We supply growers of snack tomatoes who can't find enough pickers for the season.
We need a harvesting robot: a self-driving battery cart with a robot arm that works along the crop rows, picks the ripe fruit and fills crates.

1. Volume is 40 machines a year. Build cost should stay under €80,000 each, with tooling spread over the first two years.
2. In the rows it runs on 51 mm steel pipes at 550 mm centres, whose tops lie 100 mm above the path and ramp down at their ends. The crop leaves 865 mm clear.
3. Between rows it steers itself on concrete with humps and hollows of 10 mm.
4. It reaches 0.8 m/s on the pipes and 0.5 m/s on concrete, on the level, towing our packing cart of 300 kg. That cart couples to an 18 mm pin and a D-coded M12 data socket.
5. Fruit is up to 33 mm across and hangs on both sides, 0.9 to 1.7 m above the pipes. We need one fruit every 4 s on average, unbruised.
6. Crates are 600 x 400 x 200 mm and weigh up to 12 kg full. The full crate is held out at least 400 mm behind the body, its base about 1,110 mm above the path, where the packing cart lifts it off.
7. One charge lasts an 8-hour shift.
8. Limits on the path: 3.4 m long with its couplings, 2.7 m high, 700 kg.
9. The arm carries 7 kg at its bare flange, to ISO 9409-1-31.5-4-M5, for later tools.
10. Our own mechanics must be able to change any motor, belt or gear in the arm.
11. The greenhouse is humid, up to 35 °C, with dripping water and loose leaves. The fruit's way must be cleanable by hand.
12. It detects people standing or lying ahead and behind, to ISO 3691-4, and has a stop button at each end.

The designer's answer:

**What the greenhouse asks of the machine**

- Towing on pipes: (560 + 300) kg x 9.81 x 0.02 = 170 N. On concrete, at 0.03, it is 250 N.
- Carrying a fruit by air: a 33 mm tomato weighs 0.18 N and floats at about 28 m/s. In a 45 mm hose that is 45 L/s.
- Payload on the stretched arm: 7 kg x 9.81 x 0.94 m = 65 N m at the shoulder.
- A person stepping on the hitch: 800 N.

**Decisions**

1. **Fruit travels by air.** A gripper would have to swing every tomato to the crate and back, which eats into the 4 s. A suction nozzle lets go of the fruit at once, and the arm moves on. The nozzle's bore is 38 mm, and its soft silicone lip is cut on a slant to slip under the fruit.

2. **The separator stands above the crate.** A low separator would need a second lift for the fruit. Here the hose enters a drum at 1,913 mm. A silicone curtain slows the fruit, which collects on a closed gate and drops through a 166 mm hole. The blower is off while the gate is open. Stacking drum, gate and crate also keeps the machine short.

3. **Two sets of wheels.** Fixed axles 1,880 mm apart would scrub when turning on concrete.
   - Pipes: four 125 mm polyurethane-tyred rollers, with flanges running 4.5 mm inside the pipes. The front axle is driven.
   - Concrete: two driven 200 mm wheels in the middle steer by their difference in speed. Four castors swivel outside the pipes. Hanging there, they lean inward: one that points inward has under 1 mm to spare when the machine runs centred, and strikes the pipe when it doesn't.

4. **Sprung castors keep the driven wheels loaded.** Rigid castors could lift them out of a hollow. Each castor has 12 mm of travel either way when it trails straight. With both driven wheels in a 10 mm hollow, the castors carry about 4,400 N of 5,490 N. The remaining 1,100 N gives 440 N of grip at 0.4, against the 250 N needed. The arms are 12 mm S355. At full travel, with the castor turned outward, they see 980 N x 138 mm / 1,680 mm³ = 80 MPa.

5. **The arm stands on a cross slide.** Take a fruit straight opposite, at the row's edge and 0.9 m up, with the nozzle hung below the wrist. From a fixed central base, the wrist would have to come within 140 mm of the shoulder axis. The elbow's 70° limit keeps it at least 185 mm away. Backing off by the slide's 190 mm makes the distance 283 mm. A fixed cover passes through the carriage and keeps leaves off rails and screw.

6. **We build the arm from standard drives.** A complete bought arm would tie repairs to its supplier. Ours has six A356 castings, strain wave reducers and AC servo motors with brakes. Pilot bushes at shoulder, elbow and wrist have jacking threads, so those joints come apart without a puller.

7. **Cameras sit on a portal.** A camera on the hand sees only where the arm points. Eight stereo cameras and four lights on two posts watch both rows while the arm moves.

8. **The crate rides on a shuttle.** A roller track would need a stop and a pusher. A rack-driven table runs 450 mm on acetal rails, and 410 mm of it stays engaged when fully out.

**Torque and force at the main axes**

| Axis | Needed | Given for good |
|---|---|---|
| Front rail axle | 170 N | 45 N m / 0.0625 m = 720 N |
| Floor wheels | 250 N | 2 x 30 N m / 0.1 m = 600 N |
| Slide | about 45 kg x 5 m/s² = 225 N | 700 N |
| J1 | no gravity load, only acceleration | 63 N m, 137 peak |
| J2 | 7 kg at 1.09 m = 75 N m, about 65 for the links | 140 N m |
| J3 | 7 kg at 0.65 m = 45 N m, plus links | 61 N m |
| J4, J5 | 7 kg centred 150 mm ahead of the flange: 16 N m, plus the wrist | 19 and 17 N m |
| J6 | 2 kg tool, at most 100 mm aside: 2 N m | 9 N m |
| Conveyor, fully out | about 23 kg centred 190 mm past the rails: 23 x 9.81 x (1 + 2 x 190/410) x 0.25 = 109 N | 130 N |

The slide's 1.27 N m motor on a 10 mm lead gives 798 N before losses. Sideways, the machine's weight holds it down with 5,490 N x 0.275 m = 1,510 N m about one pipe. A 7 kg load 1.055 m outside that pipe takes 72 N m, and the arm's own 27 kg, moved about 0.5 m off centre, another 130 N m.

**How 40 a year shapes the pieces**

- **Frame, portal, stand:** sawn S235 tube and laser-cut plate, welded. Thin walls get rivet nuts; through bolts under slide, portal and stand get welded sleeves, so that tubes aren't crushed.
- **Decks, hoods, panels:** 5052 sheet, laser-cut and bent, or punched with louvres. None needs its own press tool.
- **Arm links and separator head:** sand-cast, then machined at seats and flanges. Die-casting tools would serve only 40 of each link a year; milling from solid would cut away most of the block. Sand casting asks for draft, cores and machining stock.
- **Arm covers, camera housings, nozzle, blower housing:** printed in ASA or PETG. The cost aim rules out moulds for such numbers. In the nozzle holder and the blower housing, steel sleeves carry the screw load past the plastic.
- **Drum:** spun from 5052, because it is round and thin.
- **Tow frame:** 12 mm S355. The step, taken at the bar's very end, gives 800 N x 389 mm / 1,603 mm³ = 194 MPa at the clip holes beside its first window.

**Bought**

- Motors, reducers, bearings, profile rails, ball screw, castors, floor wheels, blower and gate axis.
- Two 48 V, 100 Ah lithium iron phosphate batteries, an inverter for arm and blower, computers, drives and safety scanners.

**Leads and hose**

- Two 14 mm leads reach the arm through an energy chain of 125 mm radius, about nine diameters.
- Five motor leads pass the hollow J1 axis as a 16 mm bundle, clamped on both sides of the twist.
- Portal leads run inside the posts. They enter them through plain grommets. Leads from running gear, slide, arm, conveyor and scanners enter the body through glands, and the separator's enter its stand through seals.
- The fruit hose hangs on a spring balancer, so that the arm doesn't carry all of it.

**Assembly**

1. Weld chassis and upper frame.
2. Fit axles, floor wheels and sprung castors.
3. Fit decks, cross slide, energy chain and hoods.
4. Bolt on portal, conveyor, stand and separator.
5. Build the arm on the carriage from the base outward, with its drives prepared on the bench.
6. Load batteries and electrics; close the ends.
7. Add handle, coupling stub, tow bar, skirts and panels; finish the wiring before closing the panels.

**Service**

- Side panels come off for batteries and controls.
- Arm covers open the belts of J3 and J5. For J1's belt the base is unbolted from the carriage; J4's comes out with the elbow plate, after the forearm. Belt motors slide 3 mm in slots for tension.
- A 100 mm hand hole gives access to drum and screen.

**Check against the brief**

1. Cost: not costed. Welded tube, bent sheet, sand castings and printed covers serve it. Quotes, with tooling spread over 80 machines, must show it before release.
2. Pipes: gauge met, with 490 mm over the flanges and 499 mm between the pipes; the climb up the ramps is to be tested. Row width: **missed** narrowly. The bumpers measure about 862 mm, but the flanges' 4.5 mm of play lets the machine stand askew. At the castors, 1,127 mm from the middle, that makes 4.5 x 1,127 / 940 = 5.4 mm and brings a corner 4 mm into the crop. A pair of castors that hang sideways reaches about 955 mm. They must enter the row trailing straight.
3. Concrete: met driving straight over a 10 mm hump or hollow alone, with 12 mm of castor travel. **Missed** by the sum: turning there, where a castor that points inward has only 9.6 mm, and a hump next to a hollow. With the driven wheels in a hollow and both ends on humps, each castor needs 10 + 10 = 20 mm. So do the roller flanges, which clear level concrete by only 16 mm. These and finding the way between rows are to be tested.
4. Speed: met, 0.98 and 0.60 m/s against 0.8 and 0.5. Grip on wet pipes is to be tested. Pin and socket: met, 18 mm and D-coded M12.
5. Heights: met. With the slide backed off, the wrist lies 283 to 722 mm from the shoulder, within its 185 to 861 mm; the approach past the hoods, 4 s a fruit, airflow and bruising are to be tested. Fruit falls about 530 mm from the inlet to the closed gate, then about 265 mm into an empty crate; if it bruises, both landings need padding.
6. Crate: met for size, on a 605 x 400 mm tray, and hold-out, about 470 mm against 400. Its base lies at about 1,115 mm on concrete, but 34 mm higher on the pipes: the hand-over there is to be tested. Full load is to be tested: the gate lies over the crate's front half, so the rear fills only as fruit rolls back. If it doesn't, the crate must start about 90 mm further forward.
7. Shift: to be tested. The estimated mean draw takes 1.05 kW x 8 h = 8.4 of 9.6 kWh, which leaves an eighth with new batteries. Worn by more than that, they fall short: a larger battery or a lower draw must be worked out.
8. Length 3.05 m of 3.4 and height 2.43 m of 2.7: met. Mass: met by the estimate of 560 kg of 700, to be weighed.
9. Payload: flange met, four M5 on 31.5 mm. It isn't shown that the arm holds 7 kg centred on the flange's axis, at most 150 mm ahead. The stretched shoulder then needs about 75 + 65 = 140 N m, its full rating; the elbow has 61 - 45 = 16 N m left for its links, and J5 17 - 15.8 = 1.2 N m for the wrist. Weigh the links and fit stronger drives where these fall short; then to be tested.
10. Repair: each drive is screwed in; to be tested by the mechanics.
11. Heat: to be tested. Sealing: **missed** at the portal, whose plain grommets and open screw holes let water down the posts into the body; elsewhere to be tested. Cleaning by hand: to be tested for drum and screen, since the 100 mm hole passes a brush but not every forearm; the hose comes off at its clamp for washing, bell and gate with four screws, to be tested.
12. Stop buttons: met, one on the front cover and one on the back panel. Detection ahead: to be tested. The scan plane lies at 161 mm on concrete, but on the pipes at 195 mm over the path, just under the standard's 200 mm test piece. Detection behind: **missed** close in, because the tow bracket shades one side and the full width is covered only from about 280 mm behind the body. A coupled packing cart also hides what lies behind it. No scanner watches the sides.

**Next steps**

The model has none of these changes yet; all six points hold up its release.

1. Fit a second level scanner at the other rear corner, and one on each side for turning on concrete. Hang those at the ends lower, as far as stub and tow bar leave them a view.
2. Agree with the buyer on a scanner at the packing cart's rear that stops the machine through the data socket.
3. Narrow bumpers, castor arms and castors to 850 mm, within the 865 - 2 x 5.4 = 854 mm that a machine standing askew may measure, and add a spring catch that keeps hanging castors straight.
4. Fit smaller, lower castors with 20 mm of upward travel, whichever way they point, and roller flanges of 210 instead of 225 mm, which clear 16 + 7.5 = 23.5 mm. Work out softer springs that leave the driven wheels 250 N of grip.
5. Seal the portal's lead holes like the stand's, and plug the unused screw holes in its posts.
6. Ask the buyer whether the packing cart can take a crate at 1,115 + 34 = 1,149 mm on the pipes.

design.py (build123d, millimetres) builds the pieces and their assembly, and ends with product, the parts list, where each made piece names the folder of its shop programs. Part 1 of 7:

FILE: design.py
"""Greenhouse tomato harvester: a pipe-rail cart with a six-axis suction arm, a camera portal, a fruit separator and a crate conveyor."""
import functools
import math
from bisect import bisect
from collections import namedtuple
from contextlib import contextmanager
from itertools import accumulate

from build123d import *


# ---- Materials and finishes
STEEL, SHEET_STEEL, SHAFT_STEEL, AXLE_STEEL, STAINLESS = "mild steel S235", "steel DC01", "steel C45", "alloy steel 42CrMo4", "stainless steel 304"
STRONG_STEEL = "structural steel S355"
ALU, SHEET_ALU, CAST_ALU = "aluminium 6061-T6", "aluminium 5052-H32", "aluminium A356"
GREEN, ARM_GREEN, BLACK, GREY, LIGHT = "#55706a paint", "#3f6a5e paint", "#353537 paint", "#77787b paint", "#b4b6b8 paint"
BLACK_PLASTIC, GREY_PLASTIC, LIGHT_PLASTIC = "#303032 plastic", "#707174 plastic", "#b2b3b5 plastic"

# ---- Screws, by thread size: pitch, clearance hole, and each head's diameter, height and key
# Every machine screw and set screw that has no lock nut is bought with a nylon locking patch to DIN 267-28
CAP, BUTTON, SUNK, TAPPING, BOLT, BRIGHT = "Cap screw", "Button screw", "Countersunk screw", "Tapping screw", "Stainless cap screw", "Stainless button screw"
STANDARD = {CAP: "ISO4762 M", BUTTON: "ISO7380 M", SUNK: "ISO10642 M", TAPPING: "TAPPING ", BOLT: "ISO4762 M", BRIGHT: "ISO7380 M"}
SHAPE = {BOLT: CAP, BRIGHT: BUTTON}
PITCH = {3: 0.5, 4: 0.7, 5: 0.8, 6: 1, 8: 1.25, 10: 1.5, 12: 1.75, 16: 2, 2.9: 1.1, 4.2: 1.4}
CLEARANCE = {3: 3.4, 4: 4.5, 5: 5.5, 6: 6.6, 8: 9, 10: 11, 12: 13.5, 2.9: 3.4, 4.2: 4.8}
HEADS = {CAP: {3: (5.5, 3, 2.5), 4: (7, 4, 3), 5: (8.5, 5, 4), 6: (10, 6, 5), 8: (13, 8, 6), 10: (16, 10, 8), 12: (18, 12, 10)},
         BUTTON: {3: (5.7, 1.65, 2), 4: (7.6, 2.2, 2.5), 5: (9.5, 2.75, 3), 6: (10.5, 3.3, 4), 8: (14, 4.4, 5), 10: (17.5, 5.5, 6)},
         SUNK: {4: (8.96, 2.48, 2.5), 5: (11.2, 3.1, 3)},
         TAPPING: {2.9: (5.5, 2.4, 2), 4.2: (8, 3.5, 3)}}
NUTS = {4: (7, 5), 5: (8, 6.2), 6: (10, 7), 8: (13, 9.2), 10: (16, 11.4)}  # across flats, height
RIVET_NUTS = {4: (6.1, 11.5, 5.5), 5: (7, 13.5, 6.5), 6: (9, 17, 8), 8: (11, 18.5, 9.5), 10: (13, 21, 11)}  # hole, length, thread's length
RIVET_HEAD, LENGTHS = 1.5, (16, 20, 25, 30, 35, 40, 45, 50, 60)  # depth of a rivet nut's countersunk head; the screws that go into them
LIMITER_D, LIMITER_HOLE = 7, 7.2  # steel sleeves that carry an M5 screw's preload past plastic or foam
KEYS = {20: (6, 6, 32, 3.5, 2.8), 25: (8, 7, 50, 4, 3.3)}  # DIN 6885, by shaft: width, height, length, depth in shaft and in hub
TIGHT, JOURNAL, INPUT_JOURNAL = 0.02, 0.008, 0.012  # interference of a bearing in its housing (N7), on its shaft (k5), and on a belt's shaft (m5)
SLIP, BOND = 0.02, 0.03  # play of hubs that a set screw holds, and of seats that are bonded with retaining compound
SEAT_608, FLANGE_608 = 22 - TIGHT, 1.5  # for a flanged bearing F608
BUFFER, SLIDE_BUFFER, CASTOR_BUFFER, BUFFER_STUD = 40, 30, 6, 10  # lengths of the rubber buffers
LEAD_IN, FLOAT = 0.5, 0.5  # chamfer at the mouth of a seat; end play of a floating bearing
DOWEL_D, DOWEL_L = 5, 12  # ISO 2338; pressed into one piece, and a slip fit in the other
DOWEL_SEAT, DOWEL_SLIP = DOWEL_D - TIGHT, DOWEL_D + SLIP
DRAFT = 1.5  # of sand castings
SIDES = (-1, 1)
UP, DOWN, FRONT, REAR, NEAR, FAR = (0, 0, 1), (0, 0, -1), (-1, 0, 0), (1, 0, 0), (0, -1, 0), (0, 1, 0)
OVER, HALF_TURN = Rot(180, 0, 0), Rot(0, 0, 180)

# ---- Chassis and upper frame, of welded hollow section
END_X, PANEL_Y, SKIN = 1188, 348, 2  # the frame's outside; panels and decks lie on it
RAIL_UNDER, RAIL_TOP, FLOOR = 175, 255, 258
RAIL_Y, RAIL_END, STUB_Y = 380, 1000, 200
CROSS_MEMBERS = (130, 790)  # with one more under each middle pair of posts
BEAM_X, BEAM, BEAM_WALL, BEAM_HALF = 1130, 100, 4, 345
POCKET_X, POCKET_W, POCKET_H = 385, 160, 80
TUBE, POST_Y = 40, 328
FRONT_DECK, REAR_DECK, STEP_X, SLOPE_X = 750, 923, -155, 967
SHORT_POSTS, TALL_POSTS = (TUBE / 2 - END_X, -525, STEP_X - TUBE / 2), (STEP_X + TUBE / 2, 574)
NOSE_X, NOSE_HALF, NOSE_ROOT = -1245, 265, 320
MITRE = math.tan(math.radians(22.5))
KNEE = (SLOPE_X - (SKIN + TUBE / 2) * MITRE, REAR_DECK - SKIN - TUBE / 2)  # the slope rail's centre line, from its top
HEEL = (END_X - TUBE / 2, KNEE[1] - (END_X - TUBE / 2 - KNEE[0]))
ARM_X, ARM_FOOT_Z, SLIDE_BEAMS = -627, 860, 80
PORTAL_X = (-1158, -118)
SLEEVE_D, PORTAL_BOLTS, SLIDE_BOLTS = 12, (34, 170), (-270, -60, 60, 270)  # through bolts
DECK_BEARERS = (418, 505, 922)  # under the conveyor and the stand
FLOOR_GLANDS = {"near wheel": (-88, -52), "far wheel": (-88, 52), "rail drive": (-870, 150)}
EARTH_STUDS = [Pos(x, 150, FLOOR) * Rot(0, 0, 90) for x in (860, 890, 920)]

# ---- Running gear. The flanges run between the pipe rails, the floor wheels and castors hang outside them
PIPE_GAUGE, PIPE_D, PIPE_PLAY = 550, 51, 4.5
AXLE_X, AXLE_D, AXLE_HALF, BLOCK_Y, BLOCK_H, BLOCK_PAD, BLOCK_BOLTS = 940, 25, 346, 328, 36.5, 10, 105
AXLE_Z = RAIL_UNDER - BLOCK_PAD - BLOCK_H
ROLLER_D, ROLLER_CORE, ROLLER_W, ROLLER_HUB, FLANGE_D, FLANGE_T, FLANGE_BOLTS = 125, 110, 60, 30, 225, 5, 88
ROLLER_Y = (PIPE_GAUGE - PIPE_D) / 2 - PIPE_PLAY
ROLLER_KEY, RAIL_GEAR_Y = 270, -142
TORQUE_ARM, TORQUE_T, CUSHION_T, CUSHION_D, CUSHION_SLEEVE, WASHER_T = 88, 10, 12, 30, 12, 3  # the gear motor rides on the axle, and only rubber holds its arm
WHEEL_D, WHEEL_W, WHEEL_Y, WHEEL_HUB, DRIVE_PLATE_Y, DRIVE_PLATE_T = 200, 40, 336, 44, 232, 8
WHEEL_SHAFT, WHEEL_KEYS = (202, 375), (221, WHEEL_Y)
HANGER_Y, HANGER_T, HANGER_BOLTS, HANGER_SHIM = 360, 30, 114, 2
WHEEL_SPACERS = {"Wheel spacer": (DRIVE_PLATE_Y + DRIVE_PLATE_T + FLOAT, WHEEL_Y - WHEEL_HUB // 2), "Wheel washer": (WHEEL_Y + WHEEL_HUB // 2, HANGER_Y)}
CASTOR_X, CASTOR_Y, CASTOR_D, CASTOR_TRAIL, CASTOR_H = 1127, 395, 100, 38, 128  # a castor swivels all round outside the pipe
CASTOR_PLATE, CASTOR_BOLTS = (95, 70), (75, 45)
CASTOR_ARM_T, PIVOT_Y, PIVOT_D, KNUCKLE_D, KNUCKLE_L, LUG_T, FORK_GAP, CASTOR_STOP_Y = 12, 190, 12, 22, 61.5, 8, 64, 332
SPRING_Y, SPRING_D, SPRING_WIRE, SPRING_COILS, SPRING_PRELOAD, GUIDE_D, CASTOR_SWING = 295, 42, 8, 8, 11, 22, 3.3
PIVOT_Z, SPRING_L = CASTOR_H + CASTOR_ARM_T / 2, RAIL_TOP - BEAM_WALL - CASTOR_H - CASTOR_ARM_T
DROOP = 7  # from the arm's underside to its stop washer

# ---- Decks, hoods and panels
OUTSIDE, DECK_LIP, PANEL_FOOT, SEAM = PANEL_Y + SKIN, 24, 263, 1.5
SLOPE_LINE = SLOPE_X + REAR_DECK  # x + z along the slope cover
LAP, LAP_GAP, LAP_START = 30, 0.3, 5  # the rear deck laps over the slope cover on a bead of sealant
LIP_SCREWS = {FRONT_DECK: (-1013, -682, -351), REAR_DECK: (29, 410, 790)}
Panel = namedtuple("Panel", "front rear deck louvres pulls pull_z")
PANELS = {"Front panel": Panel(-END_X - SKIN, SHORT_POSTS[1], FRONT_DECK, (-988, -708), (-988, -708), 516),
          "Second panel": Panel(SHORT_POSTS[1], STEP_X, FRONT_DECK, (-351,), (-351,), 516),
          "Third panel": Panel(STEP_X, TALL_POSTS[1], REAR_DECK, (78, 359), (78, 359), 441),
          "Rear side panel": Panel(TALL_POSTS[1], END_X + SKIN, REAR_DECK, (731,), (731, 1013), 516)}
LOUVRE, LOUVRE_DROP, LOUVRE_PITCH, LOUVRE_ROWS = (78, 20, 7), 75, 51, {FRONT_DECK: 3, REAR_DECK: 2}
PULL, PULL_WINDOW = (90, 34), (84, 28)
CLIPS = {SHORT_POSTS[0]: (359, 594), SHORT_POSTS[1]: (322, 398, 557, 633), SHORT_POSTS[2]: (359, 594), TALL_POSTS[0]: (371, 753), TALL_POSTS[1]: (333, 408, 718, 794), 1064: (782,), HEEL[0]: (455,)}
SKIRT_END, SKIRT_Y, SKIRT_SCREWS, LASHING_X = 1004, 402, (127, 494, 678), 587
LEDGE = FLOOR + SKIN
BUMPER_SCREWS, BUMPER_DROP, BUMPER_FOOT = ((1040, 374), (1140, 358)), 52, 156
HOOD_Y, HOOD_SCREW_Y = 326, 338
FRONT_HOOD, REAR_HOOD = ((-1116, 778), (-898, 872), -855), ((-412, 872), (-218, REAR_DECK), -163)  # slope from, slope to, rear edge
SPIGOT, FAN = (-905, 200), (25, 0)
GLANDS = {20: (24, 24, "6 to 12", 10.2), 25: (30, 28, "9 to 17", 14.2)}  # by thread: across flats, height, the cables that it seals on, and its way
STOP_BUTTON, COVER_LATCHES, NOSE_SCREWS, COVER_SCREWS = (-50, 597), (380, 610), (350, 515, 653), (285, 499, 695)
BACK_LATCH, BACK_SCREW = 340, 620
ISOLATOR, CHARGE_SOCKET, REAR_STOP_BUTTON = (170, 560), (240, 420), (270, 640)  # on the back panel
CART_SOCKET, CART_SOCKET_THREAD = (106, 300), 15  # for the packing cart's bus lead, on the back panel over its clips
ISOLATOR_D, ISOLATOR_L, ISOLATOR_W, ISOLATOR_FLANGE, ISOLATOR_BOLTS = 80, 55, 96, 5, 78  # its body, and the flange on the panel
STUD_PITCH, STUD_L, CABLE_LUG_T, CABLE_LUG_END = 40, 18, 3, (38, 0, 6)  # its four M8 studs, and the lugs on them
# A level scanner hangs head down before each end beam. Their planes lie 161 and 156 over the floor: over stub and tow bar,
# and under the 200 mm test piece of ISO 3691-4 for a lying person
FRONT_SCANNER, REAR_SCANNER = Pos(-1223, 190, RAIL_TOP) * OVER * HALF_TURN, Pos(1236, 308, RAIL_TOP - 5) * OVER
SCANNER_W, SCANNER_BOLTS, SCANNER_PLUG, SCANNER_BRACKET_T, SCANNER_BRACKET_H = 80, (40, 50), 30, 4, 75
SCANNER_GLANDS = (-1213, 100), (215, 300)  # in the floor plate and in the back panel

# ---- Handle, scanner, tow bar and coupling stub
HANDLE, HANDLE_D, HANDLE_Y, HANDLE_FOOT = (1166, 880), 35, 240, (1072, 1164)
SCANNER_FOOT, SCANNER_TILT, SCANNER_D, CRADLE_H, SCANNER_HOOD_H, VISOR, VISOR_T = (1229, 420), 38, 150, 115, 114, 200, 4
TOW_PIVOT, TOW_Y, TOW_END, TOW_PIN, TOW_T, TOW_LIFT = (1259, 118), 140, 1724, 1701, 12, 15
TOW_STRIP, TOW_TAIL, TOW_ROOT, TOW_TIE_X = 40, 90, 50, -54  # widths beside the windows and of the tail; the first window, from the pivot
TOW_TIE_D = 18  # the tie between the brackets stops the tow bar's lift
TOW_TIE = (TOW_TIE_X, (8 - TOW_TIE_D / 2 + TOW_TIE_X * math.sin(math.radians(TOW_LIFT))) / math.cos(math.radians(TOW_LIFT)))  # where the tail meets it, from the pivot
FEELER_X, FEELER_DROP, FLAP_X, FLAP_T, BOW_X = 1392, 36, 1480, 3, 1575
TOW_HOLES = [(11, -12, 46), (15, -20, 20), (9, -20, -13)]  # in the brackets: diameter, and place from the pivot
TOW_SCREWS, TOW_STUD = [(1335, -106), (1335, 106), (1612, 0)], 1670  # for the clips of the packing cart's lead, and for its safety chain
STUB_FACE, STUB_Z, STUB_L = -1246, 92, 82
STUB_BRACKET_T, STUB_BEND_R, STUB_FLANGE_W, STUB_CHEEK = 6, 10, 100, 35  # the bracket's sheet and bends, its width under the end beam, and its cheeks

SLOPE = Pos(SLOPE_X, 0, REAR_DECK) * Rot(0, 45, 0) * Rot(0, 0, 180)
SCANNER = Pos(SCANNER_FOOT[0], 0, SCANNER_FOOT[1]) * Rot(0, SCANNER_TILT, 0)
SCANNER_SCREWS, SCANNER_LEAD = ((0, -64), (0, 64), (-64, 0)), 364
CRADLE_LEAD, CRADLE_BOSS = 36, 88  # the lead's hole in the cradle's foot, from its axis; the boss, over its foot

# ---- Cross slide
SLIDE_TRAVEL, SLIDE_HALF, END_PLATE_T, END_PLATE_W, END_PLATE_TOP = 190, 333, 12, 425, 867
CARRIAGE_T, CARRIAGE_HALF, CARRIAGE_WING, GUIDE_H, GUIDE_BLOCKS = 15, 114, 126, 30, 75
# A fixed cover over rails, screw and motor runs through the carriage, between its plate and a saddle on the blocks
NOTCH_Z, COVER_T, COVER_HALF, SADDLE_T, SADDLE_GAP, RISER_W = 840, 3, 106, 8, 7, 18
SADDLE_Z = ARM_FOOT_Z - CARRIAGE_T - SADDLE_GAP - SADDLE_T
RISER_SCREWS = [(side * (CARRIAGE_WING - RISER_W / 2), y) for side in SIDES for y in (-96, -32, 32, 96)]
# The energy chain for the arm's two leads lies on its side in a trough beside the slide, and bends them to 9 diameters under the rear hood.
# Its ends are at y = CHAIN_END, the moving one at CHAIN_X
CHAIN_X, CHAIN_W, CHAIN_H, CHAIN_R, CHAIN_END, CHAIN_BEND, TROUGH_T = ARM_X + 172, 52, 28, 125, -25, 80, 1.5
CHAIN_WINDOW, CHAIN_LINK, CHAIN_BRACKET_W, CHAIN_BRACKET_T, ARM_LEAD_D = (38, 21), 20, 70, 3, 14
CHAIN_Z, CHAIN_FIXED_X = FRONT_DECK + TROUGH_T + CHAIN_W / 2, CHAIN_X + 2 * CHAIN_R
ARM_LEADS = [(CHAIN_FIXED_X, y) for y in (-235, -277)]  # their glands in the deck
BEAM_TOP = SADDLE_Z - GUIDE_H
SCREW_Z, SCREW_LEAD, NUT_PLATE_T, BUFFER_X = 796, 10, 20, 42
NUT_Y = SLIDE_BUFFER + SLIDE_TRAVEL - SLIDE_HALF  # the nut plate's near face
THRUST_Y = NUT_Y + NUT_PLATE_T + SLIDE_TRAVEL + SLIDE_BUFFER
SLIDE_MOTOR_Y, SLIDE_LEAD = THRUST_Y + 79, (ARM_X + 44, 240)

# ---- Arm. A link's x looks forward, its y lies along the shoulder axis
SHOULDER_OUT, SHOULDER_UP, UPPER_ARM, ELBOW_OFFSET, FOREARM, WRIST = 50, 330, 440, 35, 420, 80
POSE = {"J1": 90, "J2": 8, "J3": 64}  # from the zero with the upper arm upright and the forearm level, looking to the front
LIMITS = {"J1": (-170, 170), "J2": (-100, 145), "J3": (-213, 70), "J4": (-190, 190), "J5": (-125, 125), "J6": (-360, 360)}
Reducer = namedtuple("Reducer", "name ratio mean peak tilt od flange circle count screw body nose tail face face_circle face_count face_screw shaft hollow grams")
REDUCERS = {  # mean, peak, tilt: the torques that its maker permits for good and for a start, and the moment on its output bearing
    "J1": Reducer("hollow unit 25", 80, 87, 137, 258, 110, 8, 98, 8, 5, 86, 12, 22, 76, 56, 6, 6, 28, 18, 1900),
    "J2": Reducer("high-torque unit 25", 100, 140, 204, 156, 107, 8, 96, 8, 5, 86, 12, 25, 76, 56, 6, 6, 14, 0, 1500),
    "J3": Reducer("high-torque unit 20", 80, 61, 96, 91, 93, 7, 82, 8, 4, 72, 9, 21, 62, 48, 6, 5, 12, 0, 900),
    "J4": Reducer("high-torque hollow unit 17", 80, 35, 56, 124, 80, 7, 71, 6, 4, 60, 11, 18, 46, 34, 6, 4, 20, 12, 680),
    "J5": Reducer("flat unit 17", 80, 19, 29, 62, 66, 5, 58, 8, 3, 50, 5, 6, 44, 34, 6, 4, 8, 0, 330),
    "J6": Reducer("high-torque unit 14", 50, 9, 23, 41, 68, 16, 60, 6, 3, 52, 1, 12, 40, 31.5, 4, 5, 8, 0, 480)}  # its face: ISO 9409-1-31.5-4-M5
RECESS, J3_NECK = {"J2": 25, "J3": 25, "J5": 20, "J6": 20}, (58, 12)  # centring in the outputs; the J3 reducer steps down behind its spigot
# A central screw draws each shaft's end onto a web in its wave generator, which so takes the gear's thrust both ways. At J2 and J6 it goes from
# the output side into the motor's shaft, under a sealing cap; at J3 and J5 it passes the hollow input shaft and holds in the web
EndScrew = namedtuple("EndScrew", "kind d length web")  # web: its face that meets the shaft, from the reducer's back
END_SCREWS = {"J2": EndScrew(CAP, 5, 12, 30), "J3": EndScrew(CAP, 5, 60, 19), "J5": EndScrew(BUTTON, 3, 30, 4), "J6": EndScrew(BUTTON, 3, 14, 12)}
SEAL_CAP_D, SEAL_CAP_T, PULLEY_SEATS = 10, 3, {"J3": 11, "J5": 6}
Motor = namedtuple("Motor", "rating square flange circle screw pilot boss body length shaft reach grams")
MOTORS = {  # Shoulder and wrist have short built-in motors: frameless stator and rotor, brake and encoder in a thin sleeve
    "Servo 400 W": Motor("230 V 400 W, 1.27 N m, with 1.5 N m brake and absolute encoder", 60, 7, 70, 5, 50, 3, 60, 114, 14, 30, 1600),
    "Servo 600 W": Motor("230 V 600 W, 1.9 N m, built-in type, with 2.5 N m brake and absolute encoder", 70, 6, 77, 4, 50, 3, 69, 76, 14, 30, 1500),
    "Servo 100 W": Motor("230 V 100 W, 0.32 N m, built-in type wound for 8500 rpm, with 0.4 N m brake and absolute encoder", 40, 5, 46, 3, 30, 2, 38, 64, 8, 12, 420)}
BIG, STRONG, SMALL = MOTORS.values()
SOCKET = 5  # a motor's plug block stands this far behind it
Belt = namedtuple("Belt", "pitch teeth width inset depth back")  # teeth: of its two pulleys; inset: pitch line over the pulley's rim
BELTS = {"5M": Belt(5, 24, 9, 0.57, 2.1, 1.1), "3M": Belt(3, 30, 6, 0.38, 1.2, 0.8)}
CENTRES = {"J1": 52.5, "J3": 170, "J4": 48, "J5": 135}  # of the belts
FOOT, FOOT_H, FOOT_BOLTS = 184, 18, 160  # the foot fits a 185 vise
# The foot's dowels also locate the fixture in which the axes are mastered, by the pin hole of the tool flange
FOOT_DOWELS = [(side * 66, side * 82) for side in SIDES]
DOWEL_SLOT_L, DOWEL_SLOT_DEEP = 8, 7  # the second dowel stands in a slot that points at the first
BASE_W, BASE_H, BASE_WALL, BASE_CEILING, J1_SEAT, J1_PLATE = 176, 204, 5, 178, 192, 148
BASE_DRAFT, J1_PLATE_T, J1_SPACERS = 1.2, 5, [(25, -50), (25, 50), (55, -36), (55, 36)]
BELT_SLOT = 3  # every motor slides so far to tension its belt; the driven pulleys have no flanges, so that the belts slip on
BeltPlate = namedtuple("BeltPlate", "motor seat t radius reach screw screws room")  # its x looks to the driven pulley; room: for the motor behind it
J3_PLATE = BeltPlate(BIG, 78, 5, 40.5, 50, 4, [*((3, side * 35) for side in SIDES), *((42, side * 28) for side in SIDES)], (-32.5, 32.5, -30.75, 30.75, 6.5))
J5_PLATE = BeltPlate(SMALL, 41, 3, 28, 27, 3, [(x, side * 24) for x in (5, 19) for side in SIDES], (-22, 22, -20.5, 20.5, 5.5))
DOOR_Z, DOOR_T, DOOR_WINDOW, DOOR_GASKET, DOOR_GAP = 85, 5, (-25, 25, -33, 33, 6.5), 2, 1.6  # for the backup cell
PLUG_X, PLUG_Z, PLUG_WINDOW = 105, 80, (-30, 30, -44, 44, 8)  # the connector plate's seat
PLUG_SCREWS, PLUG_CUTOUT = (32, 103), (35, 82)  # of a size 16B bulkhead housing
COLLAR_D, COLLAR_H, NAME_PAD = 260, 28, (84, 70)  # the pad for the rating plate: width and height
CHEEK_IN, CHEEK_OUT, COVER_H, COVER_LIP, RIM = 77, 102, 11, 3, 8  # the forks of turret and upper arm
TURRET_UNDER, TURRET_FLOOR, TURRET_BACK, SHOULDER_R = 209, 229, -62, 62
TURRET_POD = ((15, 262), 46, (SHOULDER_OUT, SHOULDER_UP), SHOULDER_R)
# The five leads for J2 to J6 run as one bundle. A sealed cover takes it from the hollow J1 axis to a grommet in the turret's cheek
HARNESS, HARNESS_CIRCLE, HARNESS_D, HARNESS_Z, HARNESS_Y = {"J2": 6, "J3": 6, "J4": 5, "J5": 5, "J6": 5}, 10.2, 16, 250, -100
TURRET_SEAT, TURRET_SEAT_D, TURRET_WAY, CHEEK_WAY = TURRET_FLOOR - 2, 100, 28, 25
DOME_D, DOME_TOP, DOME_WALL, DOME_FLANGE, DOME_SCREWS, DOME_SEAL, SNOUT_END = 74, 264, 3, 6, 89, 72, 70
CLAMP_H, CLAMP_W, CLAMP_EAR = 5, 10, 3  # the cable saddles: their height under the bundle, width, and the thickness of their ears
BASE_CLAMP_Z, CLAMP_BRACKET_T = 50, 2  # the bundle twists with J1 from here to the turret
J2_FACE, J3_FACE, J5_FACE = 75, 60, 37  # where a reducer's output meets the cheek
HUB_WALL, TRUNNION_GAP, TRUNNION_CIRCLE = 10, 3, 56
BARREL_D, BARREL_HALF, J2_SEAT, J2_SEAT_T = 122, J2_FACE - TRUNNION_GAP, 54, 12
GATE_FLAT = (37, -60.4)  # where the casting's gate is milled off the barrel
UPPER_ARM_ROWS = [(0, -70, 70, -52, 52), (75, -70, 70, -48, 48), (145, -73, 73, -45, 45), (205, -75, 75, -48, 48), (250, -94, 94, -53, 53), (290, -95, 95, -50, 50), (345, -93, 93, -26, 26)]
UPPER_ARM_ROOM = [(20, -55, 38, -44, 44), (75, -63, 63, -43, 43), (145, -68, 68, -40, 40), (205, -70, 66, -43, 43), (235, -74, 60, -45, 45), (285, -76, 60, -44, 44), (305, -70, 60, -38, 38)]
UPPER_ARM_POD = ((0, UPPER_ARM - CENTRES["J3"]), 50, (0, UPPER_ARM), 48)
CROTCH, J3_BELT, J3_MOTOR_ROOM = 313, 84, 26
ELBOW_ROWS = [(-61, -40, 40, -14, 36), (-56, -49, 49, -27, 54), (-40, -54, 54, -42, 73), (0, -55, 55, -49, 80), (35, -55, 55, -48, 82), (77, -51, 51, -43, 83)]
ELBOW_ROOM = [(-55, -36, 36, -12, 34), (-51, -44, 44, -23, 50), (-38, -49, 49, -37, 68), (0, -50, 50, -44, 75), (35, -50, 50, -43, 77), (62, -47, 47, -40, 78)]
ELBOW_HALF, ELBOW_FRONT, ELBOW_PLATE, J3_SEAT, J4_PLATE = J3_FACE - TRUNNION_GAP, 74, 10, 43, 38
ELBOW_SCREWS, ELBOW_DOWELS = [(-35, 65), (35, 65), (-38, -18), (38, -18)], [(side * 41, 2) for side in SIDES]
J4_SPACERS = [(y, ELBOW_OFFSET - CENTRES["J4"] + u) for y in (-25, 25) for u in (-10, 10)]
FOREARM_BACK, FOREARM_WALL, FOREARM_CROTCH, FOREARM_OUT, FOREARM_COVER_H = 85, 11, 325, 47, 9
FOREARM_ROWS = [(82, -50, 50, -43, 43), (165, -49, 49, -40, 40), (235, -45, 45, -38, 38), (328, -44, 44, -37, 37)]
FOREARM_ROOM = [(94, -45, 45, -38, 38), (165, -44, 44, -35, 35), (228, -40, 40, -33, 33), (255, -37, 28, -32, 32), (318, -35, 28, -31, 31)]
FOREARM_POD = ((FOREARM - CENTRES["J5"], 0), 35, (FOREARM, 0), 35)
J5_FLOOR, J5_BELT, J5_MOTOR_ROOM, HATCH_X, HATCH_Z = J5_PLATE.seat, 44.5, 17, 273, 40
Bush = namedtuple("Bush", "inside wall flange thick length jack bearing")  # bearing: its number, diameter and width
BUSHES = {"J2": Bush(16, HUB_WALL, 68, 5, 15, 5, None), "J3": Bush(18, HUB_WALL, 60, 4, 22, 4, (6801, 21, 5)), "J5": Bush(13, J5_FLOOR - J5_FACE, 46, 2.5, 6.5, 3, (688, 16, 5))}
LEAD_PLUG, LEAD_PLUG_EAR = (32, 12, 9), 2.5  # of the J4 and J6 motors, which lie too deep to be plugged at their sockets
WRIST_D, WRIST_NEAR, J5_SEAT, J6_SEAT = 72, -35, 26, 62
ADAPTER_H, HOLDER_H, NOZZLE_OFFSET, NOZZLE_BORE, NOZZLE_END, NOZZLE_TIP = 38, 44, 100, 38, 204, 238
TOOL_DOWEL = (REDUCERS["J6"].face_circle / 2, 0)

BASE = Pos(ARM_X, 0, ARM_FOOT_Z)
TURRET = BASE * Rot(0, 0, POSE["J1"] - 180)
UPPER = TURRET * Pos(SHOULDER_OUT, 0, SHOULDER_UP) * Rot(0, POSE["J2"], 0)
ELBOW = UPPER * Pos(0, 0, UPPER_ARM) * Rot(0, POSE["J3"], 0)
FORE = ELBOW * Pos(0, 0, ELBOW_OFFSET)
HAND = FORE * Pos(FOREARM, 0, 0)
FLANGE = HAND * Location(Plane((WRIST, 0, 0), x_dir=FAR, z_dir=REAR))

# ---- Portal, with its cameras and lights
PORTAL_TOP, POST, PORTAL_BEAM, GUSSET, GUSSET_T, PORTAL_FOOT_T = 2237, 60, 50, 200, 3, 8
PORTAL_DECKS = (FRONT_DECK, REAR_DECK)
HOLE_PITCH, HOLE_GAUGE, HOLE_ROWS, FIRST_ROW = 51, 40, 17, (1087, 1083)
CAMERA_ROWS, LIGHT_ROW = ((6, 15), (2, 7)), (1, 13)  # front post, rear post
TOE_IN = 25  # cameras and lights look toward the arm
LIGHT_L, LIGHT_LEAD, LIGHT_PLUG = 315, 4 * HOLE_PITCH, (-20, 0, 14)
RADIO, DOME, BALANCER, HOOK_Z = (-1090, 1970), (-210, 2199), (-861, 2071), 1955
LEAD_HOLE, LEAD_ROOM = 16, 22  # a grommet's hole in the tube, and its room in what lies on the tube
RADIO_LEAD, BALANCER_DROP = 2090, PORTAL_TOP - PORTAL_BEAM - BALANCER[1]
CAMERA = Pos(5, 0, 48) * Rot(0, TOE_IN, 0)  # the lens face, from the post's face; x points to the arm
LAMP = Pos(-10, 0, 30) * Rot(0, TOE_IN, 0) * Pos(27, 0)  # the middle of a light's seat

# ---- Crate conveyor
CONVEYOR_X, CONVEYOR_HALF, CONVEYOR_Y, CONVEYOR_FOOT, CONVEYOR_BAND, CONVEYOR_TOP = 670, 436, 183, 942, 1026, 1074
CONVEYOR_BOLTS, CONVEYOR_BOLT_Z, CONVEYOR_SCREW_Z = [81 * k for k in range(-5, 6)], 1062, 1010
SPARE_SCREWS = (-82, 82)  # they close the holes for further bridges
TRESTLE, BRIDGE, TABLE_TRAVEL = 270, 420, 450  # from the middle
TABLE_X, TABLE_Y, TABLE_TOP, TABLE_LIP, WEAR_Y, WEAR_DEPTH = (246, 1121), 155, 1110, 1044, 158, 10
TRAY_X, TRAY_HALF, TRAY_T = (610, 1215), 200, 2  # for a 600 x 400 crate
PINION_X, PINION_D, RACK_X, RACK, RACK_Y, STEPPER_BELT = 1059, 30, (590, 1090), 15, -9.5, 170
PINION_Z = TABLE_TOP - SKIN - RACK + 1.5 - PINION_D / 2
HOLDER_T, SHIM, STEPPER_L, PINION_SCREW = 12, 0.5, 132, 4
MESH_SLOT, STEPPER_BOLTS = 4, 47.14  # the drive plate is set up or down until the pinion has its backlash
TRESTLE_SCREWS, ACCESS_D = [(CONVEYOR_X + i * (TRESTLE - 18), j * 120) for i in SIDES for j in SIDES], 14  # a driver reaches them through table and tray
PULLEY_Y = HOLDER_T + FLANGE_608 + SHIM
GUARD_R, GUARD_H, GUARD_WALL, GUARD_SCREWS = 26.5, 21, 2.5, [(45, 0), (STEPPER_BELT - 45, 0)]  # the belt guard
TABLE_STOP_Y, STEPPER_Z = 80, PINION_Z - STEPPER_BELT
CONVEYOR_LEAD = Pos(PINION_X, -165, STEPPER_Z) * Rot(0, 45, 0) * Pos(0, 0, (SLOPE_LINE - PINION_X - STEPPER_Z) / math.sqrt(2))  # a gland in the slope, which looks at the motor

# ---- Stand and separator
STAND_X, STAND_Y, STAND_TOP, STAND_FOOT_T, STAND_CROSS, STAND_BOLT = (467, 960), 230, 1830, 6, 630, 38
STAND_BOLTS = [side * STAND_Y + u * 18 for side in SIDES for u in SIDES]
STAND_LEAD, RAIL_LEAD_X = 25, 721  # holes for cables
# Where leads enter the stand, a seal grips each in a hole of its own: its diameter and its place
RAIL_LEADS = {"blower": (8, 0, 3.5), "control": (6, 4.5, -3.5), "earth": (4, -7, 2), "vacuum": (4, -5.5, -3), "counter": (4, -1.5, -6.5)}
LEG_LEADS = {"gate": (6, -4, -1), "probe": (3, 1, 4), "crate": (4, 3, -1)}
LEAD_SEAL_H, LEAD_SEAL_T = 15, 6
SHELF_X, SHELF_T, HOSE_HOLE = (143, 700), 5, 251
DRUM_X, DRUM_WALL = 824, 2
DRUM = [(44, 1560), (44, 1618), (153, 1722), (169, 2014)]  # outside: neck, cone, barrel
DRUM_FLANGE, GASKET_T, GASKET_GAP, LID_R, LID_T, LID_SCREWS = 192, 6, 4, 184, 15, 360
LID_Z = DRUM[-1][1] + DRUM_WALL + GASKET_GAP
NECK_R, NECK_H, NECK_SEAL, NECK_GROOVE = 52.2, 30, (98, 4), (4, 9.4)  # the bell's socket, and the O-ring in it
HEAD_Z, HEAD_R, HEAD_TOP, HEAD_WALL, HEAD_SCREWS = LID_Z + LID_T + 1.5, 133, 2292, 6, 280
SPARE_BOSSES, SPARE_BOSS_Z = (-103, -88, -73), 2110
BLOWER_Z, BLOWER_FACE, BLOWER_D, BLOWER_L, BLOWER_SCREWS, CAP_X = 2184, 671, 185, 126, 208, (479, 569)
DUCT_D, SILENCER_D, SILENCER_L, SOCKET_L = 198, 70, 115, 105
PUSH_IN, BARB = 60.4, 30.6  # sockets for the barbed 60 mm spigots of silencer and air filter
BLOWER_FLOOR, BLOWER_BOLTS, BLOWER_SEALS, BLOWER_GLAND, DIVIDER_T = 12, 100, (191, 117), 82, 2
CAP_SCREWS, CAP_LAP = (90, 210, 330), CAP_X[1] - BLOWER_FACE + BLOWER_L
BLOWER_H, BLOWER_SIGNAL = 150, -25  # the blower itself; the angle from its power gland to that of its control lead
MOTOR_END = BLOWER_FLOOR + BLOWER_H - BLOWER_L + CAP_LAP  # in the cap
INLET_Z, INLET_X, INLET_D, INLET_BORE = 1913, 471, 60, 44  # for the 60 mm cuff of a 45 mm fruit hose
HAND_HOLE_Z, HAND_HOLE, HAND_HOLE_D, HAND_HOLE_Y = 1945, 100, 110, (150, 200)  # on the far side, to brush the screen and wash the drum
SENSOR_SCREWS, LID_LUG = [(side * 25, 46 * row + 6) for side in SIDES for row in (-1, 0, 1)], (100, 205)  # the lug to lift it by: width and reach
SENSOR_AT, PROBE_Z, NECK_SCREW_Z, BELL_Z, BELL_R = (-39, 2098), 1550, 1578, 1430, 133
GATE_X, GATE_Y, GATE_Z, GATE_HOLE, GATE_TRAVEL, GATE_W, GATE_T = (545, 1010), (-137, 180), 1380, 166, 176, 186, 3  # the hole is five times the largest fruit
GATE_AXIS_Y, GATE_AXIS_W, GATE_AXIS_L, GATE_ARM, GATE_LEADS = 160, 30, 345, 56, 1395
FUNNEL_SCREWS, FUNNEL_SEAL = [(x, side * 112) for x in (-20, 45) for side in SIDES], (232, 2)
GATE_STUD = (670, 1408)  # a screw head on the near flange
GATE_FRONT = GATE_X[0] + SKIN + 1 + GATE_TRAVEL  # open, the blade meets the bend of the frame's end
DRUM_AXIS = Pos(DRUM_X, 0)
LID_EARTH = Pos(DRUM_X, LID_SCREWS / 2, LID_Z + LID_T) * Rot(0, 0, 90)
BLOWER = Location(Plane((BLOWER_FACE, 0, BLOWER_Z), x_dir=NEAR, z_dir=FRONT))  # its y is up
OUTLET = Pos(42, 24, 51) * Rot(0, 0, 35) * Rot(90, 0, 0)  # the silencer's axis, on the blower housing
DUCT = Location(Plane((0, 0, BLOWER_Z - HEAD_Z), x_dir=NEAR, z_dir=FRONT))  # the blower's axis, on the separator head
SENSOR = Rot(0, 0, SENSOR_AT[0]) * Location(Plane((HEAD_R + 3, 0, SENSOR_AT[1]), x_dir=FAR, z_dir=REAR))

# ---- Electrics. Devices stand on the floor plate or on the control tray, with their plugs on top
TRAY_AT, TRAY_SIZE, TRAY_H, EAR, EAR_T, SOCKET_PITCH, SOCKET_H = (-430, 132), (480, 325), 32, 14, 3, 20, 8
Device = namedtuple("Device", "sold_as finish grams size places")
ON_FLOOR = {
    "Vision computer": Device("fanless graphics computer with 8 USB 3 and 4 PoE ports, 24 V 180 W", "#2a2a2c paint", 6200, (240, 220, 110), [(-480, -170)]),
    "Arm controller": Device("robot controller for six servo axes with brakes, 230 V 1.2 kVA, with safe torque off", LIGHT, 15000, (330, 330, 200), [(-890, -70)]),
    "Battery": Device("lithium iron phosphate battery 48 V 100 Ah with protection circuit, thermistors and 100 A fuse", "#24364e paint", 42000, (520, 270, 220), [(215, -140), (215, 140)]),
    "Inverter": Device("sine wave inverter 48 V to 230 V 3000 W with fan, 16 A circuit breaker and residual current device", "#2b5f9e paint", 9500, (400, 260, 110), [(850, -30)]),
    "Converter": Device("isolated converter 48 V to 24 V 500 W", "aluminium", 1150, (200, 110, 50), [(720, 245)]),
    "Main fuse": Device("covered fuse holder and minus busbar 58 V with 150 A fuse", "black plastic", 350, (100, 60, 45), [(574, 145)])}
ON_TRAY = {
    "Servo drive": Device("two-axis servo drive 48 V, 20 A and 60 A peak, EtherCAT, with brake outputs and safe torque off", "#2a2a2c paint", 620, (130, 90, 45), [(-585, 240), (-420, 240)]),
    "Stepper drive": Device("two-axis closed-loop stepper drive 48 V 5 A, EtherCAT", "#2a2a2c paint", 290, (100, 75, 34), [(-265, 240)]),
    "Contactor": Device("sealed contactor 48 V 150 A with mirror contact, coil 24 V 2 W", "black plastic", 380, (60, 60, 60), [(-620, 22), (-528, 22)]),
    "Fuse block": Device("covered fuse block and busbar 58 V with fuses 100 A, 80 A, 50 A and 15 A", "black plastic", 480, (140, 70, 45), [(-396, 22)]),
    "Drive fuse block": Device("covered fuse block and busbar 58 V with fuses 32 A, 32 A and 10 A", "black plastic", 220, (80, 70, 45), [(-254, 22)])}
DEVICES = {**ON_FLOOR, **ON_TRAY}
RAIL_AT, PLC_SIZE = (-530, 130), (240, 100, 80)
BOARD_AT, BOARD_SIZE, BOARD_T, STANDOFF = (-285, 130), (160, 100), 1.6, 8
BOARD_TERMINALS = {"supply": (-55, 38), "control": (40, 38), **{name: (17 * k - 59.5, -38) for k, name in enumerate(("computer", "fan", "scanners", "sensors", "light 1", "light 2", "light 3", "light 4"))}}
BACKUP_SIZE, BACKUP_PLUG = (44, 62), (15, 0)
TAG_T, TAG_END, EARTH = 0.8, (20, 0, 2.75), "#b4c832 rubber"  # ring terminals, and their green and yellow wires
CORE, TWIN = {35: 12, 25: 11, 16: 9, 10: 7}, {6: 12, 2.5: 9, 1.5: 8}  # diameters of single cores and of two-core cables, by their copper in mm2


# ======== Features, for use inside BuildPart ========
CUT, KEEP, HERE = Mode.SUBTRACT, Mode.INTERSECT, Location()


def facing(point, way):
    """A place whose z looks along way; its x is the product's x, or y if it looks along x."""
    return Location(Plane(point, x_dir=(0, way[0], 0) if abs(way[0]) == 1 else (1, 0, 0), z_dir=way))


SIDEWAYS = facing((0, 0, 0), NEAR)  # sketches on it are (x, z); its z is -y
ENDWAYS = facing((0, 0, 0), REAR)  # sketches on it are (y, z); its z is x


def across(x, y, z):
    """A place on an axis along y, looking away from the middle."""
    return facing((x, y, z), FAR if y > 0 else NEAR)


def between(a, b, up=UP):
    """The place of a bar that runs from a to b."""
    return Location(Plane((Vector(a) + Vector(b)) / 2, x_dir=Vector(b) - Vector(a), z_dir=up))


def spots(place, points):
    return [place * Pos(*point) for point in points]


def polar(radius, angle, centre=(0, 0)):
    return centre[0] + radius * math.cos(math.radians(angle)), centre[1] + radius * math.sin(math.radians(angle))


def ring(circle, count, start=0):
    return [polar(circle / 2, start + 360 * k / count) for k in range(count)]


def grid(across, along, centre=(0, 0)):
    return [(centre[0] + i * across / 2, centre[1] + j * along / 2) for i in SIDES for j in SIDES]


def mirrored(half):
    """An outline that is symmetric about its second axis, from its right half."""
    return [*half, *[(-p[0], *p[1:]) for p in reversed(half)]]


def outline(points):
    """A sketch through corners (u, v) or (u, v, radius)."""
    area = sum(a[0] * b[1] - b[0] * a[1] for a, b in zip(points, [*points[1:], points[0]]))
    with BuildSketch() as sketch:
        Polygon(*[p[:2] for p in (points if area > 0 else points[::-1])], align=None)
        for u, v, radius in (p for p in points if len(p) == 3):
            fillet(sketch.vertices().sort_by_distance((u, v, 0))[0], radius)
    return sketch.sketch


def oblong(u0, u1, v0, v1, radius=0):
    return outline([(u, v, radius) if radius else (u, v) for u, v in ((u0, v0), (u1, v0), (u1, v1), (u0, v1))])


def lozenge(a, ra, b, rb):
    """Two circles and their common tangents."""
    way = math.degrees(math.atan2(b[1] - a[1], b[0] - a[0]))
    spread = math.degrees(math.acos((ra - rb) / math.dist(a, b)))
    with BuildSketch() as sketch:
        with BuildLine():
            ThreePointArc(polar(ra, way + spread, a), polar(ra, way + 180, a), polar(ra, way - spread, a))
            Line(polar(ra, way - spread, a), polar(rb, way - spread, b))
            ThreePointArc(polar(rb, way - spread, b), polar(rb, way, b), polar(rb, way + spread, b))
            Line(polar(rb, way + spread, b), polar(ra, way + spread, a))
        make_face()
    return sketch.sketch


def flatted(d):
    """The section of a shaft with one flat."""
    with BuildSketch() as sketch:
        Circle(d / 2)
        with Locations((d - 1, 0)):
            Rectangle(d, d, mode=CUT)
    return sketch.sketch


def prism(sketch, z0, z1, at=HERE, mode=Mode.ADD, taper=0):
    """Extrudes a sketch from z0 to z1 of a place."""
    face = (at * Pos(0, 0, z0) * sketch).faces()
    return extrude(face, amount=abs(z1 - z0), dir=Plane(at).z_dir * math.copysign(1, z1 - z0), taper=taper, mode=mode)


def block(x0, x1, y0, y1, z0, z1, radius=0, at=HERE, mode=Mode.ADD):
    return prism(oblong(x0, x1, y0, y1, radius), z0, z1, at, mode)


def rod(d, z0, z1, at=HERE, mode=Mode.ADD):
    """Cylinders from z0 to z1 of one place or of several."""
    with Locations(*[place * Pos(0, 0, (z0 + z1) / 2) for place in (at if isinstance(at, list) else [at])]):
        return Cylinder(d / 2, abs(z1 - z0), mode=mode)


def bore(d, z0, z1, at=HERE):
    return rod(d, z0, z1, at, CUT)


def fitted_bore(d, z0, z1, at=HERE):
    """A fitted bore with a lead-in at its mouth, z1."""
    way = math.copysign(LEAD_IN, z1 - z0)
    turned([(0, z0), (d / 2, z0), (d / 2, z1 - way), (d / 2 + LEAD_IN, z1), (0, z1)], at, CUT)


def turned(profile, at=HERE, mode=Mode.ADD):
    """Revolves corners (radius, z) or (radius, z, fillet) about the z of a place."""
    return revolve((at * Rot(90, 0, 0) * outline(profile)).faces(), Axis(at), mode=mode)


def drafted(sketch, reach, at, mode=Mode.ADD, taper=DRAFT):
    """A sketch on the parting plane, drawn to both sides with draft."""
    with BuildPart() as both:
        for side in SIDES:
            prism(sketch, 0, side * reach, at, taper=taper)
    add(both.part, mode=mode)


def strip(line, t, radius=None):
    """The section of bent sheet: line is one face, the metal lies to its left."""
    radius = radius or t
    ways = [math.atan2(b[1] - a[1], b[0] - a[0]) for a, b in zip(line, line[1:])]
    right, left = [], []
    for point, before, after in zip(line, [ways[0], *ways], [*ways, ways[-1]]):
        turn = (after - before + math.pi) % (2 * math.pi) - math.pi
        across = polar(t / math.cos(turn / 2), math.degrees(before + turn / 2) + 90, point)
        right.append((*point, radius + t * (turn > 0)) if turn else point)
        left.append((*across, radius + t * (turn < 0)) if turn else across)
    return outline(right + left[::-1])


def box_tube(w, h, wall, length, start=0, end=0):
    """Hollow section along x about the origin, w along y and h along z; its ends lean by start and end."""
    reach, lean = length / 2 + h, [math.tan(math.radians(angle)) * h for angle in (start, end)]
    block(-w / 2, w / 2, -h / 2, h / 2, -reach, reach, 1.5 * wall, ENDWAYS)
    block(wall - w / 2, w / 2 - wall, wall - h / 2, h / 2 - wall, -reach, reach, 0.5 * wall, ENDWAYS, CUT)
    prism(outline([(-length / 2 - lean[0], -h), (length / 2 - lean[1], -h), (length / 2 + lean[1], h), (-length / 2 + lean[0], h)]), -w, w, SIDEWAYS, KEEP)


def folded(t, *faces, radius=None):
    """Bent sheet, from the corners (x, y, z) or (x, y, z, radius) of one of its sides.
    The first face runs anticlockwise as seen from that side; each further face begins with the two ends of its bend."""
    faces = [[(Vector(p[:3]), p[3:]) for p in face] for face in faces]
    middles = [sum((p for p, _ in face), Vector()) / len(face) for face in faces]
    normals = [sum((p.cross(q) for (p, _), (q, _) in zip(faces[0], faces[0][1:] + faces[0][:1])), Vector()).normalized()]
    bends = []
    for k, ((a, _), (b, _), *_) in list(enumerate(faces))[1:]:
        i = next(i for i in range(k) if [abs((p - middles[i]).dot(normals[i])) < 0.01 for p in (a, b, middles[k])] == [True, True, False])
        along = (b - a).normalized()
        old, new = ((v - along * v.dot(along)).normalized() for v in (middles[i] - a, middles[k] - a))
        axis, angle = new.cross(old).normalized(), 180 - old.get_angle(new)
        reach = -(radius or t) - t if normals[i].dot(new) < 0 else radius or t
        back = abs(reach) * math.tan(math.radians(angle / 2))
        normals.append(normals[i].rotate(Axis((0, 0, 0), axis), angle))
        bends.append((a, along, ((i, old), (k, new)), back, axis, angle, reach))
    for a, _, pair, back, *_ in bends:  # each face ends where its bends begin
        for i, way in pair:
            rise = [(p - a).dot(way) - back for p, _ in faces[i]]
            ends = zip(faces[i], faces[i][1:] + faces[i][:1], rise, rise[1:] + rise[:1])
            faces[i] = [c for p, q, u, v in ends for c in [p] * (u > 0) + ([(p[0] + (q[0] - p[0]) * (u / (u - v)), ())] if u * v < 0 else [])]
    for face, middle, normal in zip(faces, middles, normals):
        plane = Plane(middle, z_dir=normal)
        prism(outline([(*tuple(plane.to_local_coords(p))[:2], *corner) for p, corner in face]), 0, -t, Location(plane))
    for a, along, pair, back, axis, angle, reach in bends:
        spans = [sorted((p - a).dot(along) for p, _ in faces[i] if abs((p - a).dot(way) - back) < 0.001) for i, way in pair]
        normal, root = normals[pair[0][0]], a + pair[0][1] * back
        first, last = root + along * max(span[0] for span in spans), root + along * min(span[-1] for span in spans)
        revolve(Face(Wire.make_polygon([first, last, last - normal * t, first - normal * t])), Axis(root + normal * reach, axis), angle)


def level(z, points):
    """Corners of a level face, for folded."""
    return [(x, y, z, *radius) for x, y, *radius in points]


def upright(y, points):
    return [(x, y, z, *radius) for x, z, *radius in points]


def endwise(x, points):
    return [(x, y, z, *radius) for y, z, *radius in points]


def corners(u0, u1, v0, v1):
    return [(u0, v0), (u1, v0), (u1, v1), (u0, v1)]


def keyed_bore(d, z0, z1, at=HERE):
    """A hub's bore with its keyway toward x."""
    wide, *_, deep = KEYS[d]
    bore(d, z0, z1, at)
    block(0, d / 2 + deep, -wide / 2, wide / 2, z0, z1, at=at, mode=CUT)

def section(x, y0, y1, z0, z1, n):
    """The outline across x of a cast link, parted at z = 0. n: 2 an ellipse, 6 nearly square."""
    y, half, edges = (y0 + y1) / 2, (y1 - y0) / 2, []
    for high in (z1, z0):
        lean = math.tan(math.radians(2 * DRAFT)) * abs(high)
        turns = [k * math.pi / 400 for k in range(401)]
        rise = [abs(math.sin(t)) ** (2 / n) if 0 < k < 400 else 0 for k, t in enumerate(turns)]
        fine = [Vector(x, y + (half - lean * r) * math.copysign(abs(math.cos(t)) ** (2 / n), math.cos(t)), high * r) for t, r in zip(turns, rise)]
        run = [0, *accumulate((b - a).length for a, b in zip(fine, fine[1:]))]
        marks = [(bisect(run, s := run[-1] * k / 12) - 1, s) for k in range(1, 12)]
        points = [fine[0], *(fine[i] + (fine[i + 1] - fine[i]) * ((s - run[i]) / (run[i + 1] - run[i])) for i, s in marks), fine[-1]]
        ways = [Vector(0, -lean, way * high).normalized() * (run[-1] / 12) for way in (1, -1)]
        edges.append(Edge.make_spline(points, ways, parameters=list(range(13)), scale=False))
    return Wire(edges)


def lofted(rows, n, at=HERE, mode=Mode.ADD, count=16):
    """A smooth body along x through rows (x, y0, y1, z0, z1), on curves that never overshoot them."""
    steps = [math.hypot(b[0] - a[0], max(abs(v - u) for u, v in zip(a[1:], b[1:]))) for a, b in zip(rows, rows[1:])]
    rates = [[(v - u) / h for u, v in zip(a, b)] for a, b, h in zip(rows, rows[1:], steps)]
    slopes = [rates[0], *([2 * p * q / (p + q) if p * q > 0 else 0 for p, q in zip(a, b)] for a, b in zip(rates, rates[1:])), rates[-1]]
    wires = []
    for i in range(count):
        s, k = i * sum(steps) / (count - 1), 0
        while k < len(steps) - 1 and s > steps[k]:
            s, k = s - steps[k], k + 1
        t, h = s / steps[k], steps[k]
        row = [(1 + 2 * t) * (1 - t) ** 2 * a + t * (1 - t) ** 2 * h * p + t * t * (3 - 2 * t) * b + t * t * (t - 1) * h * q for a, b, p, q in zip(rows[k], rows[k + 1], slopes[k], slopes[k + 1])]
        wires.append(at * section(*row, n))
    add(Solid.make_loft(wires), mode=mode)


# ======== The parts list, and the record of what is fitted where ========
PIECES, MAKERS, PLACES, BODIES, SCREW_HOLES, NUT_HOLES, RIVETING = {}, {}, {}, {"chassis": []}, {}, {}, {}
ORDER, JOINS, JOINTS, COUPLES, DRIVES, CABLES, STOPS, WHEELS, SPRINGS = ([] for _ in range(9))
BENCHES = [ORDER]


def made(name, material, finish, **more):
    """Lists the function that follows as a made piece."""
    def listed(maker):
        PIECES[name] = {"folder": maker.__name__.removeprefix("make_"), "material": material, "finish": finish, **more}
        MAKERS[name] = (maker, ())
        return maker
    return listed


def standard(name, sold_as, /, *sizes, **more):
    """Lists the function that follows, called with sizes, as a bought piece."""
    def listed(maker):
        PIECES[name] = {"bought": sold_as, **more}
        MAKERS[name] = (maker, sizes)
        return maker
    return listed


def bought(name, sold_as, material, finish, grams, *sizes, **more):
    return standard(name, sold_as, *sizes, material=material, finish=finish, grams=grams, **more)


def thread(d, start, end, male=False, pitch=None):
    return {"male": male, "d": d, "pitch": pitch or PITCH[d], "from": list(start), "to": list(end)}


def stud(d, length, pitch=None):
    """The male thread of a bought part, from z = 0 down."""
    return [thread(d, (0, 0, 0), (0, 0, -length), True, pitch)]


def way_of(place, way=UP):
    return [round(v, 5) + 0.0 for v in (place * Pos(*way)).position - place.position]


def point_of(place, point=(0, 0, 0)):
    return [round(v, 3) + 0.0 for v in (place * Pos(*point)).position]


def copy_of(piece, place, body="chassis"):
    PLACES.setdefault(piece, []).append(place)
    BODIES.setdefault(body, []).append(name := f"{piece}-{len(PLACES[piece])}")
    return name


def step(copies, way=None, travel=60, **more):
    BENCHES[-1].append({"put": copies, **({"from": list(way), "travel": travel} if way else {}), **more})


def put(piece, places, way=None, travel=60, body="chassis", **more):
    """One step of the assembly: gives the name of the copy, or the names if there are several places."""
    names = [copy_of(piece, place, body) for place in (places if isinstance(places, list) else [places])]
    step(names, way, travel, **more)
    return names if isinstance(places, list) else names[0]


def put_unit(parts, place, way=None, travel=60, **more):
    """A bought unit: parts maps each of its pieces to the body that carries it."""
    step(names := [copy_of(piece, place, body) for piece, body in parts.items()], way, travel, **more)
    return names


@contextmanager
def bench(name, way=None, travel=60, **more):
    """What is put together aside, and then brought in as one."""
    BENCHES.append([])
    yield
    steps = BENCHES.pop()
    BENCHES[-1].append({"group": name, "steps": steps})
    step([f"@{name}"], way, travel, **more)


def join(how, one, *others):
    JOINS.extend([one, other, how] for other in others)


def screws(kind, d, length, places, grip, through, into, body="chassis", sink=0, singly=False, onward=None, nut_onward=None):
    """Screws with their heads on places. They pass grip of the pieces through, and hold in the pieces into; with no such piece, in lock nuts.
    onward gives, for a head's position, the further moves by which a screw or nut leaves a tight place."""
    def bring(name, alike, way, travel, moves):
        if moves:
            put(name, alike, body=body, path=[[round(v * travel, 3) for v in way], *moves(alike[0].position)])
        else:
            put(name, alike, way, travel, body)

    piece = f"{kind} {'M' * (kind != TAPPING)}{d}x{length}"
    sold_as, shape = f"{STANDARD[kind]}{d}x{length}", SHAPE.get(kind, kind)
    standard(piece, sold_as, shape, d, length, **({"finish": "stainless steel"} if kind in SHAPE else {}))(make_screw)
    for names, tapped in ((through, False), (into, True)):
        for name in [names] if isinstance(names, str) else names or []:
            SCREW_HOLES.setdefault(name, []).extend((place, shape, d, length, grip, sink, tapped) for place in places)
    batches = {}
    for k, place in enumerate(places):
        batches.setdefault((*way_of(place), k * singly), []).append(place)
    for (*way, _), alike in batches.items():
        bring(piece, alike, way, length + min(sink, 30) + 2, onward)
        if not into:
            bring(f"Lock nut M{d}", [place * Pos(0, 0, -grip) * OVER for place in alike], [-v for v in way], length - grip + 2, nut_onward)


def rivet_here():
    """The pieces that have come since the last call get their rivet nuts at this point of the order."""
    for piece in PLACES:
        RIVETING.setdefault(piece, (BENCHES[-1], BENCHES[-1][-1]))


def rivet_nuts(d, places, *walls):
    """Sets a rivet nut flush at each place, in the nearest copy of the pieces walls."""
    def remoteness(wall):
        x, y, z = (wall[2].inverse() * place).position
        return round(math.hypot(y, z)), abs(x)

    batches, (steps, after) = {}, RIVETING[walls[0]]
    for place in places:
        piece, k, copy = min(((piece, k, copy) for piece in walls for k, copy in enumerate(PLACES[piece], 1)), key=remoteness)
        mouth = copy.inverse() * place
        NUT_HOLES.setdefault(piece, {})[tuple(round(v, 1) for v in mouth.position)] = mouth, RIVET_NUTS[d][0] / 2
        batches.setdefault(tuple(way_of(place)), []).append(nut := copy_of(f"Rivet nut M{d}", place))
        join("crimp", nut, f"{piece}-{k}")
    for way, nuts in batches.items():
        steps.insert(steps.index(after) + 1, {"put": nuts, "from": list(way), "travel": RIVET_NUTS[d][1] + 2})


def wall_screws(kind, d, places, grip, through, *walls, **more):
    """Screws into walls that are thinner than their diameter: each holds in a rivet nut."""
    _, long, threaded = RIVET_NUTS[d]
    rivet_nuts(d, [place * Pos(0, 0, -grip) for place in places], *walls)
    screws(kind, d, next(length for length in LENGTHS if length >= grip + long - threaded + d), places, grip, through, f"Rivet nut M{d}", **more)


def put_limiters(length, places, side=1, body="chassis"):
    """Sleeves that stand on places, and come from that side of them."""
    bought(f"Limiter 5x{length}", f"spacer sleeve {LIMITER_D} x 5.3 x {length}", STAINLESS, "stainless steel", round(0.13 * length, 1), 5.3, LIMITER_D, length)(make_sleeve)
    put(f"Limiter 5x{length}", places, way_of(places[0], (0, 0, side)), length + 5, body)


def put_o_ring(inside, cord, place, way=None, **more):
    standard(f"O-ring {inside}x{cord}", f"ORING {inside}x{cord}", inside, cord)(make_o_ring)
    put(f"O-ring {inside}x{cord}", place, way, 130, **more)


def put_dowels(places, into, body):
    """Pins that stand half their length out of a copy."""
    for pin in put("Dowel", [place * Pos(0, 0, -DOWEL_L / 2) for place in places], way_of(places[0]), DOWEL_L, body):
        join("press", pin, into)
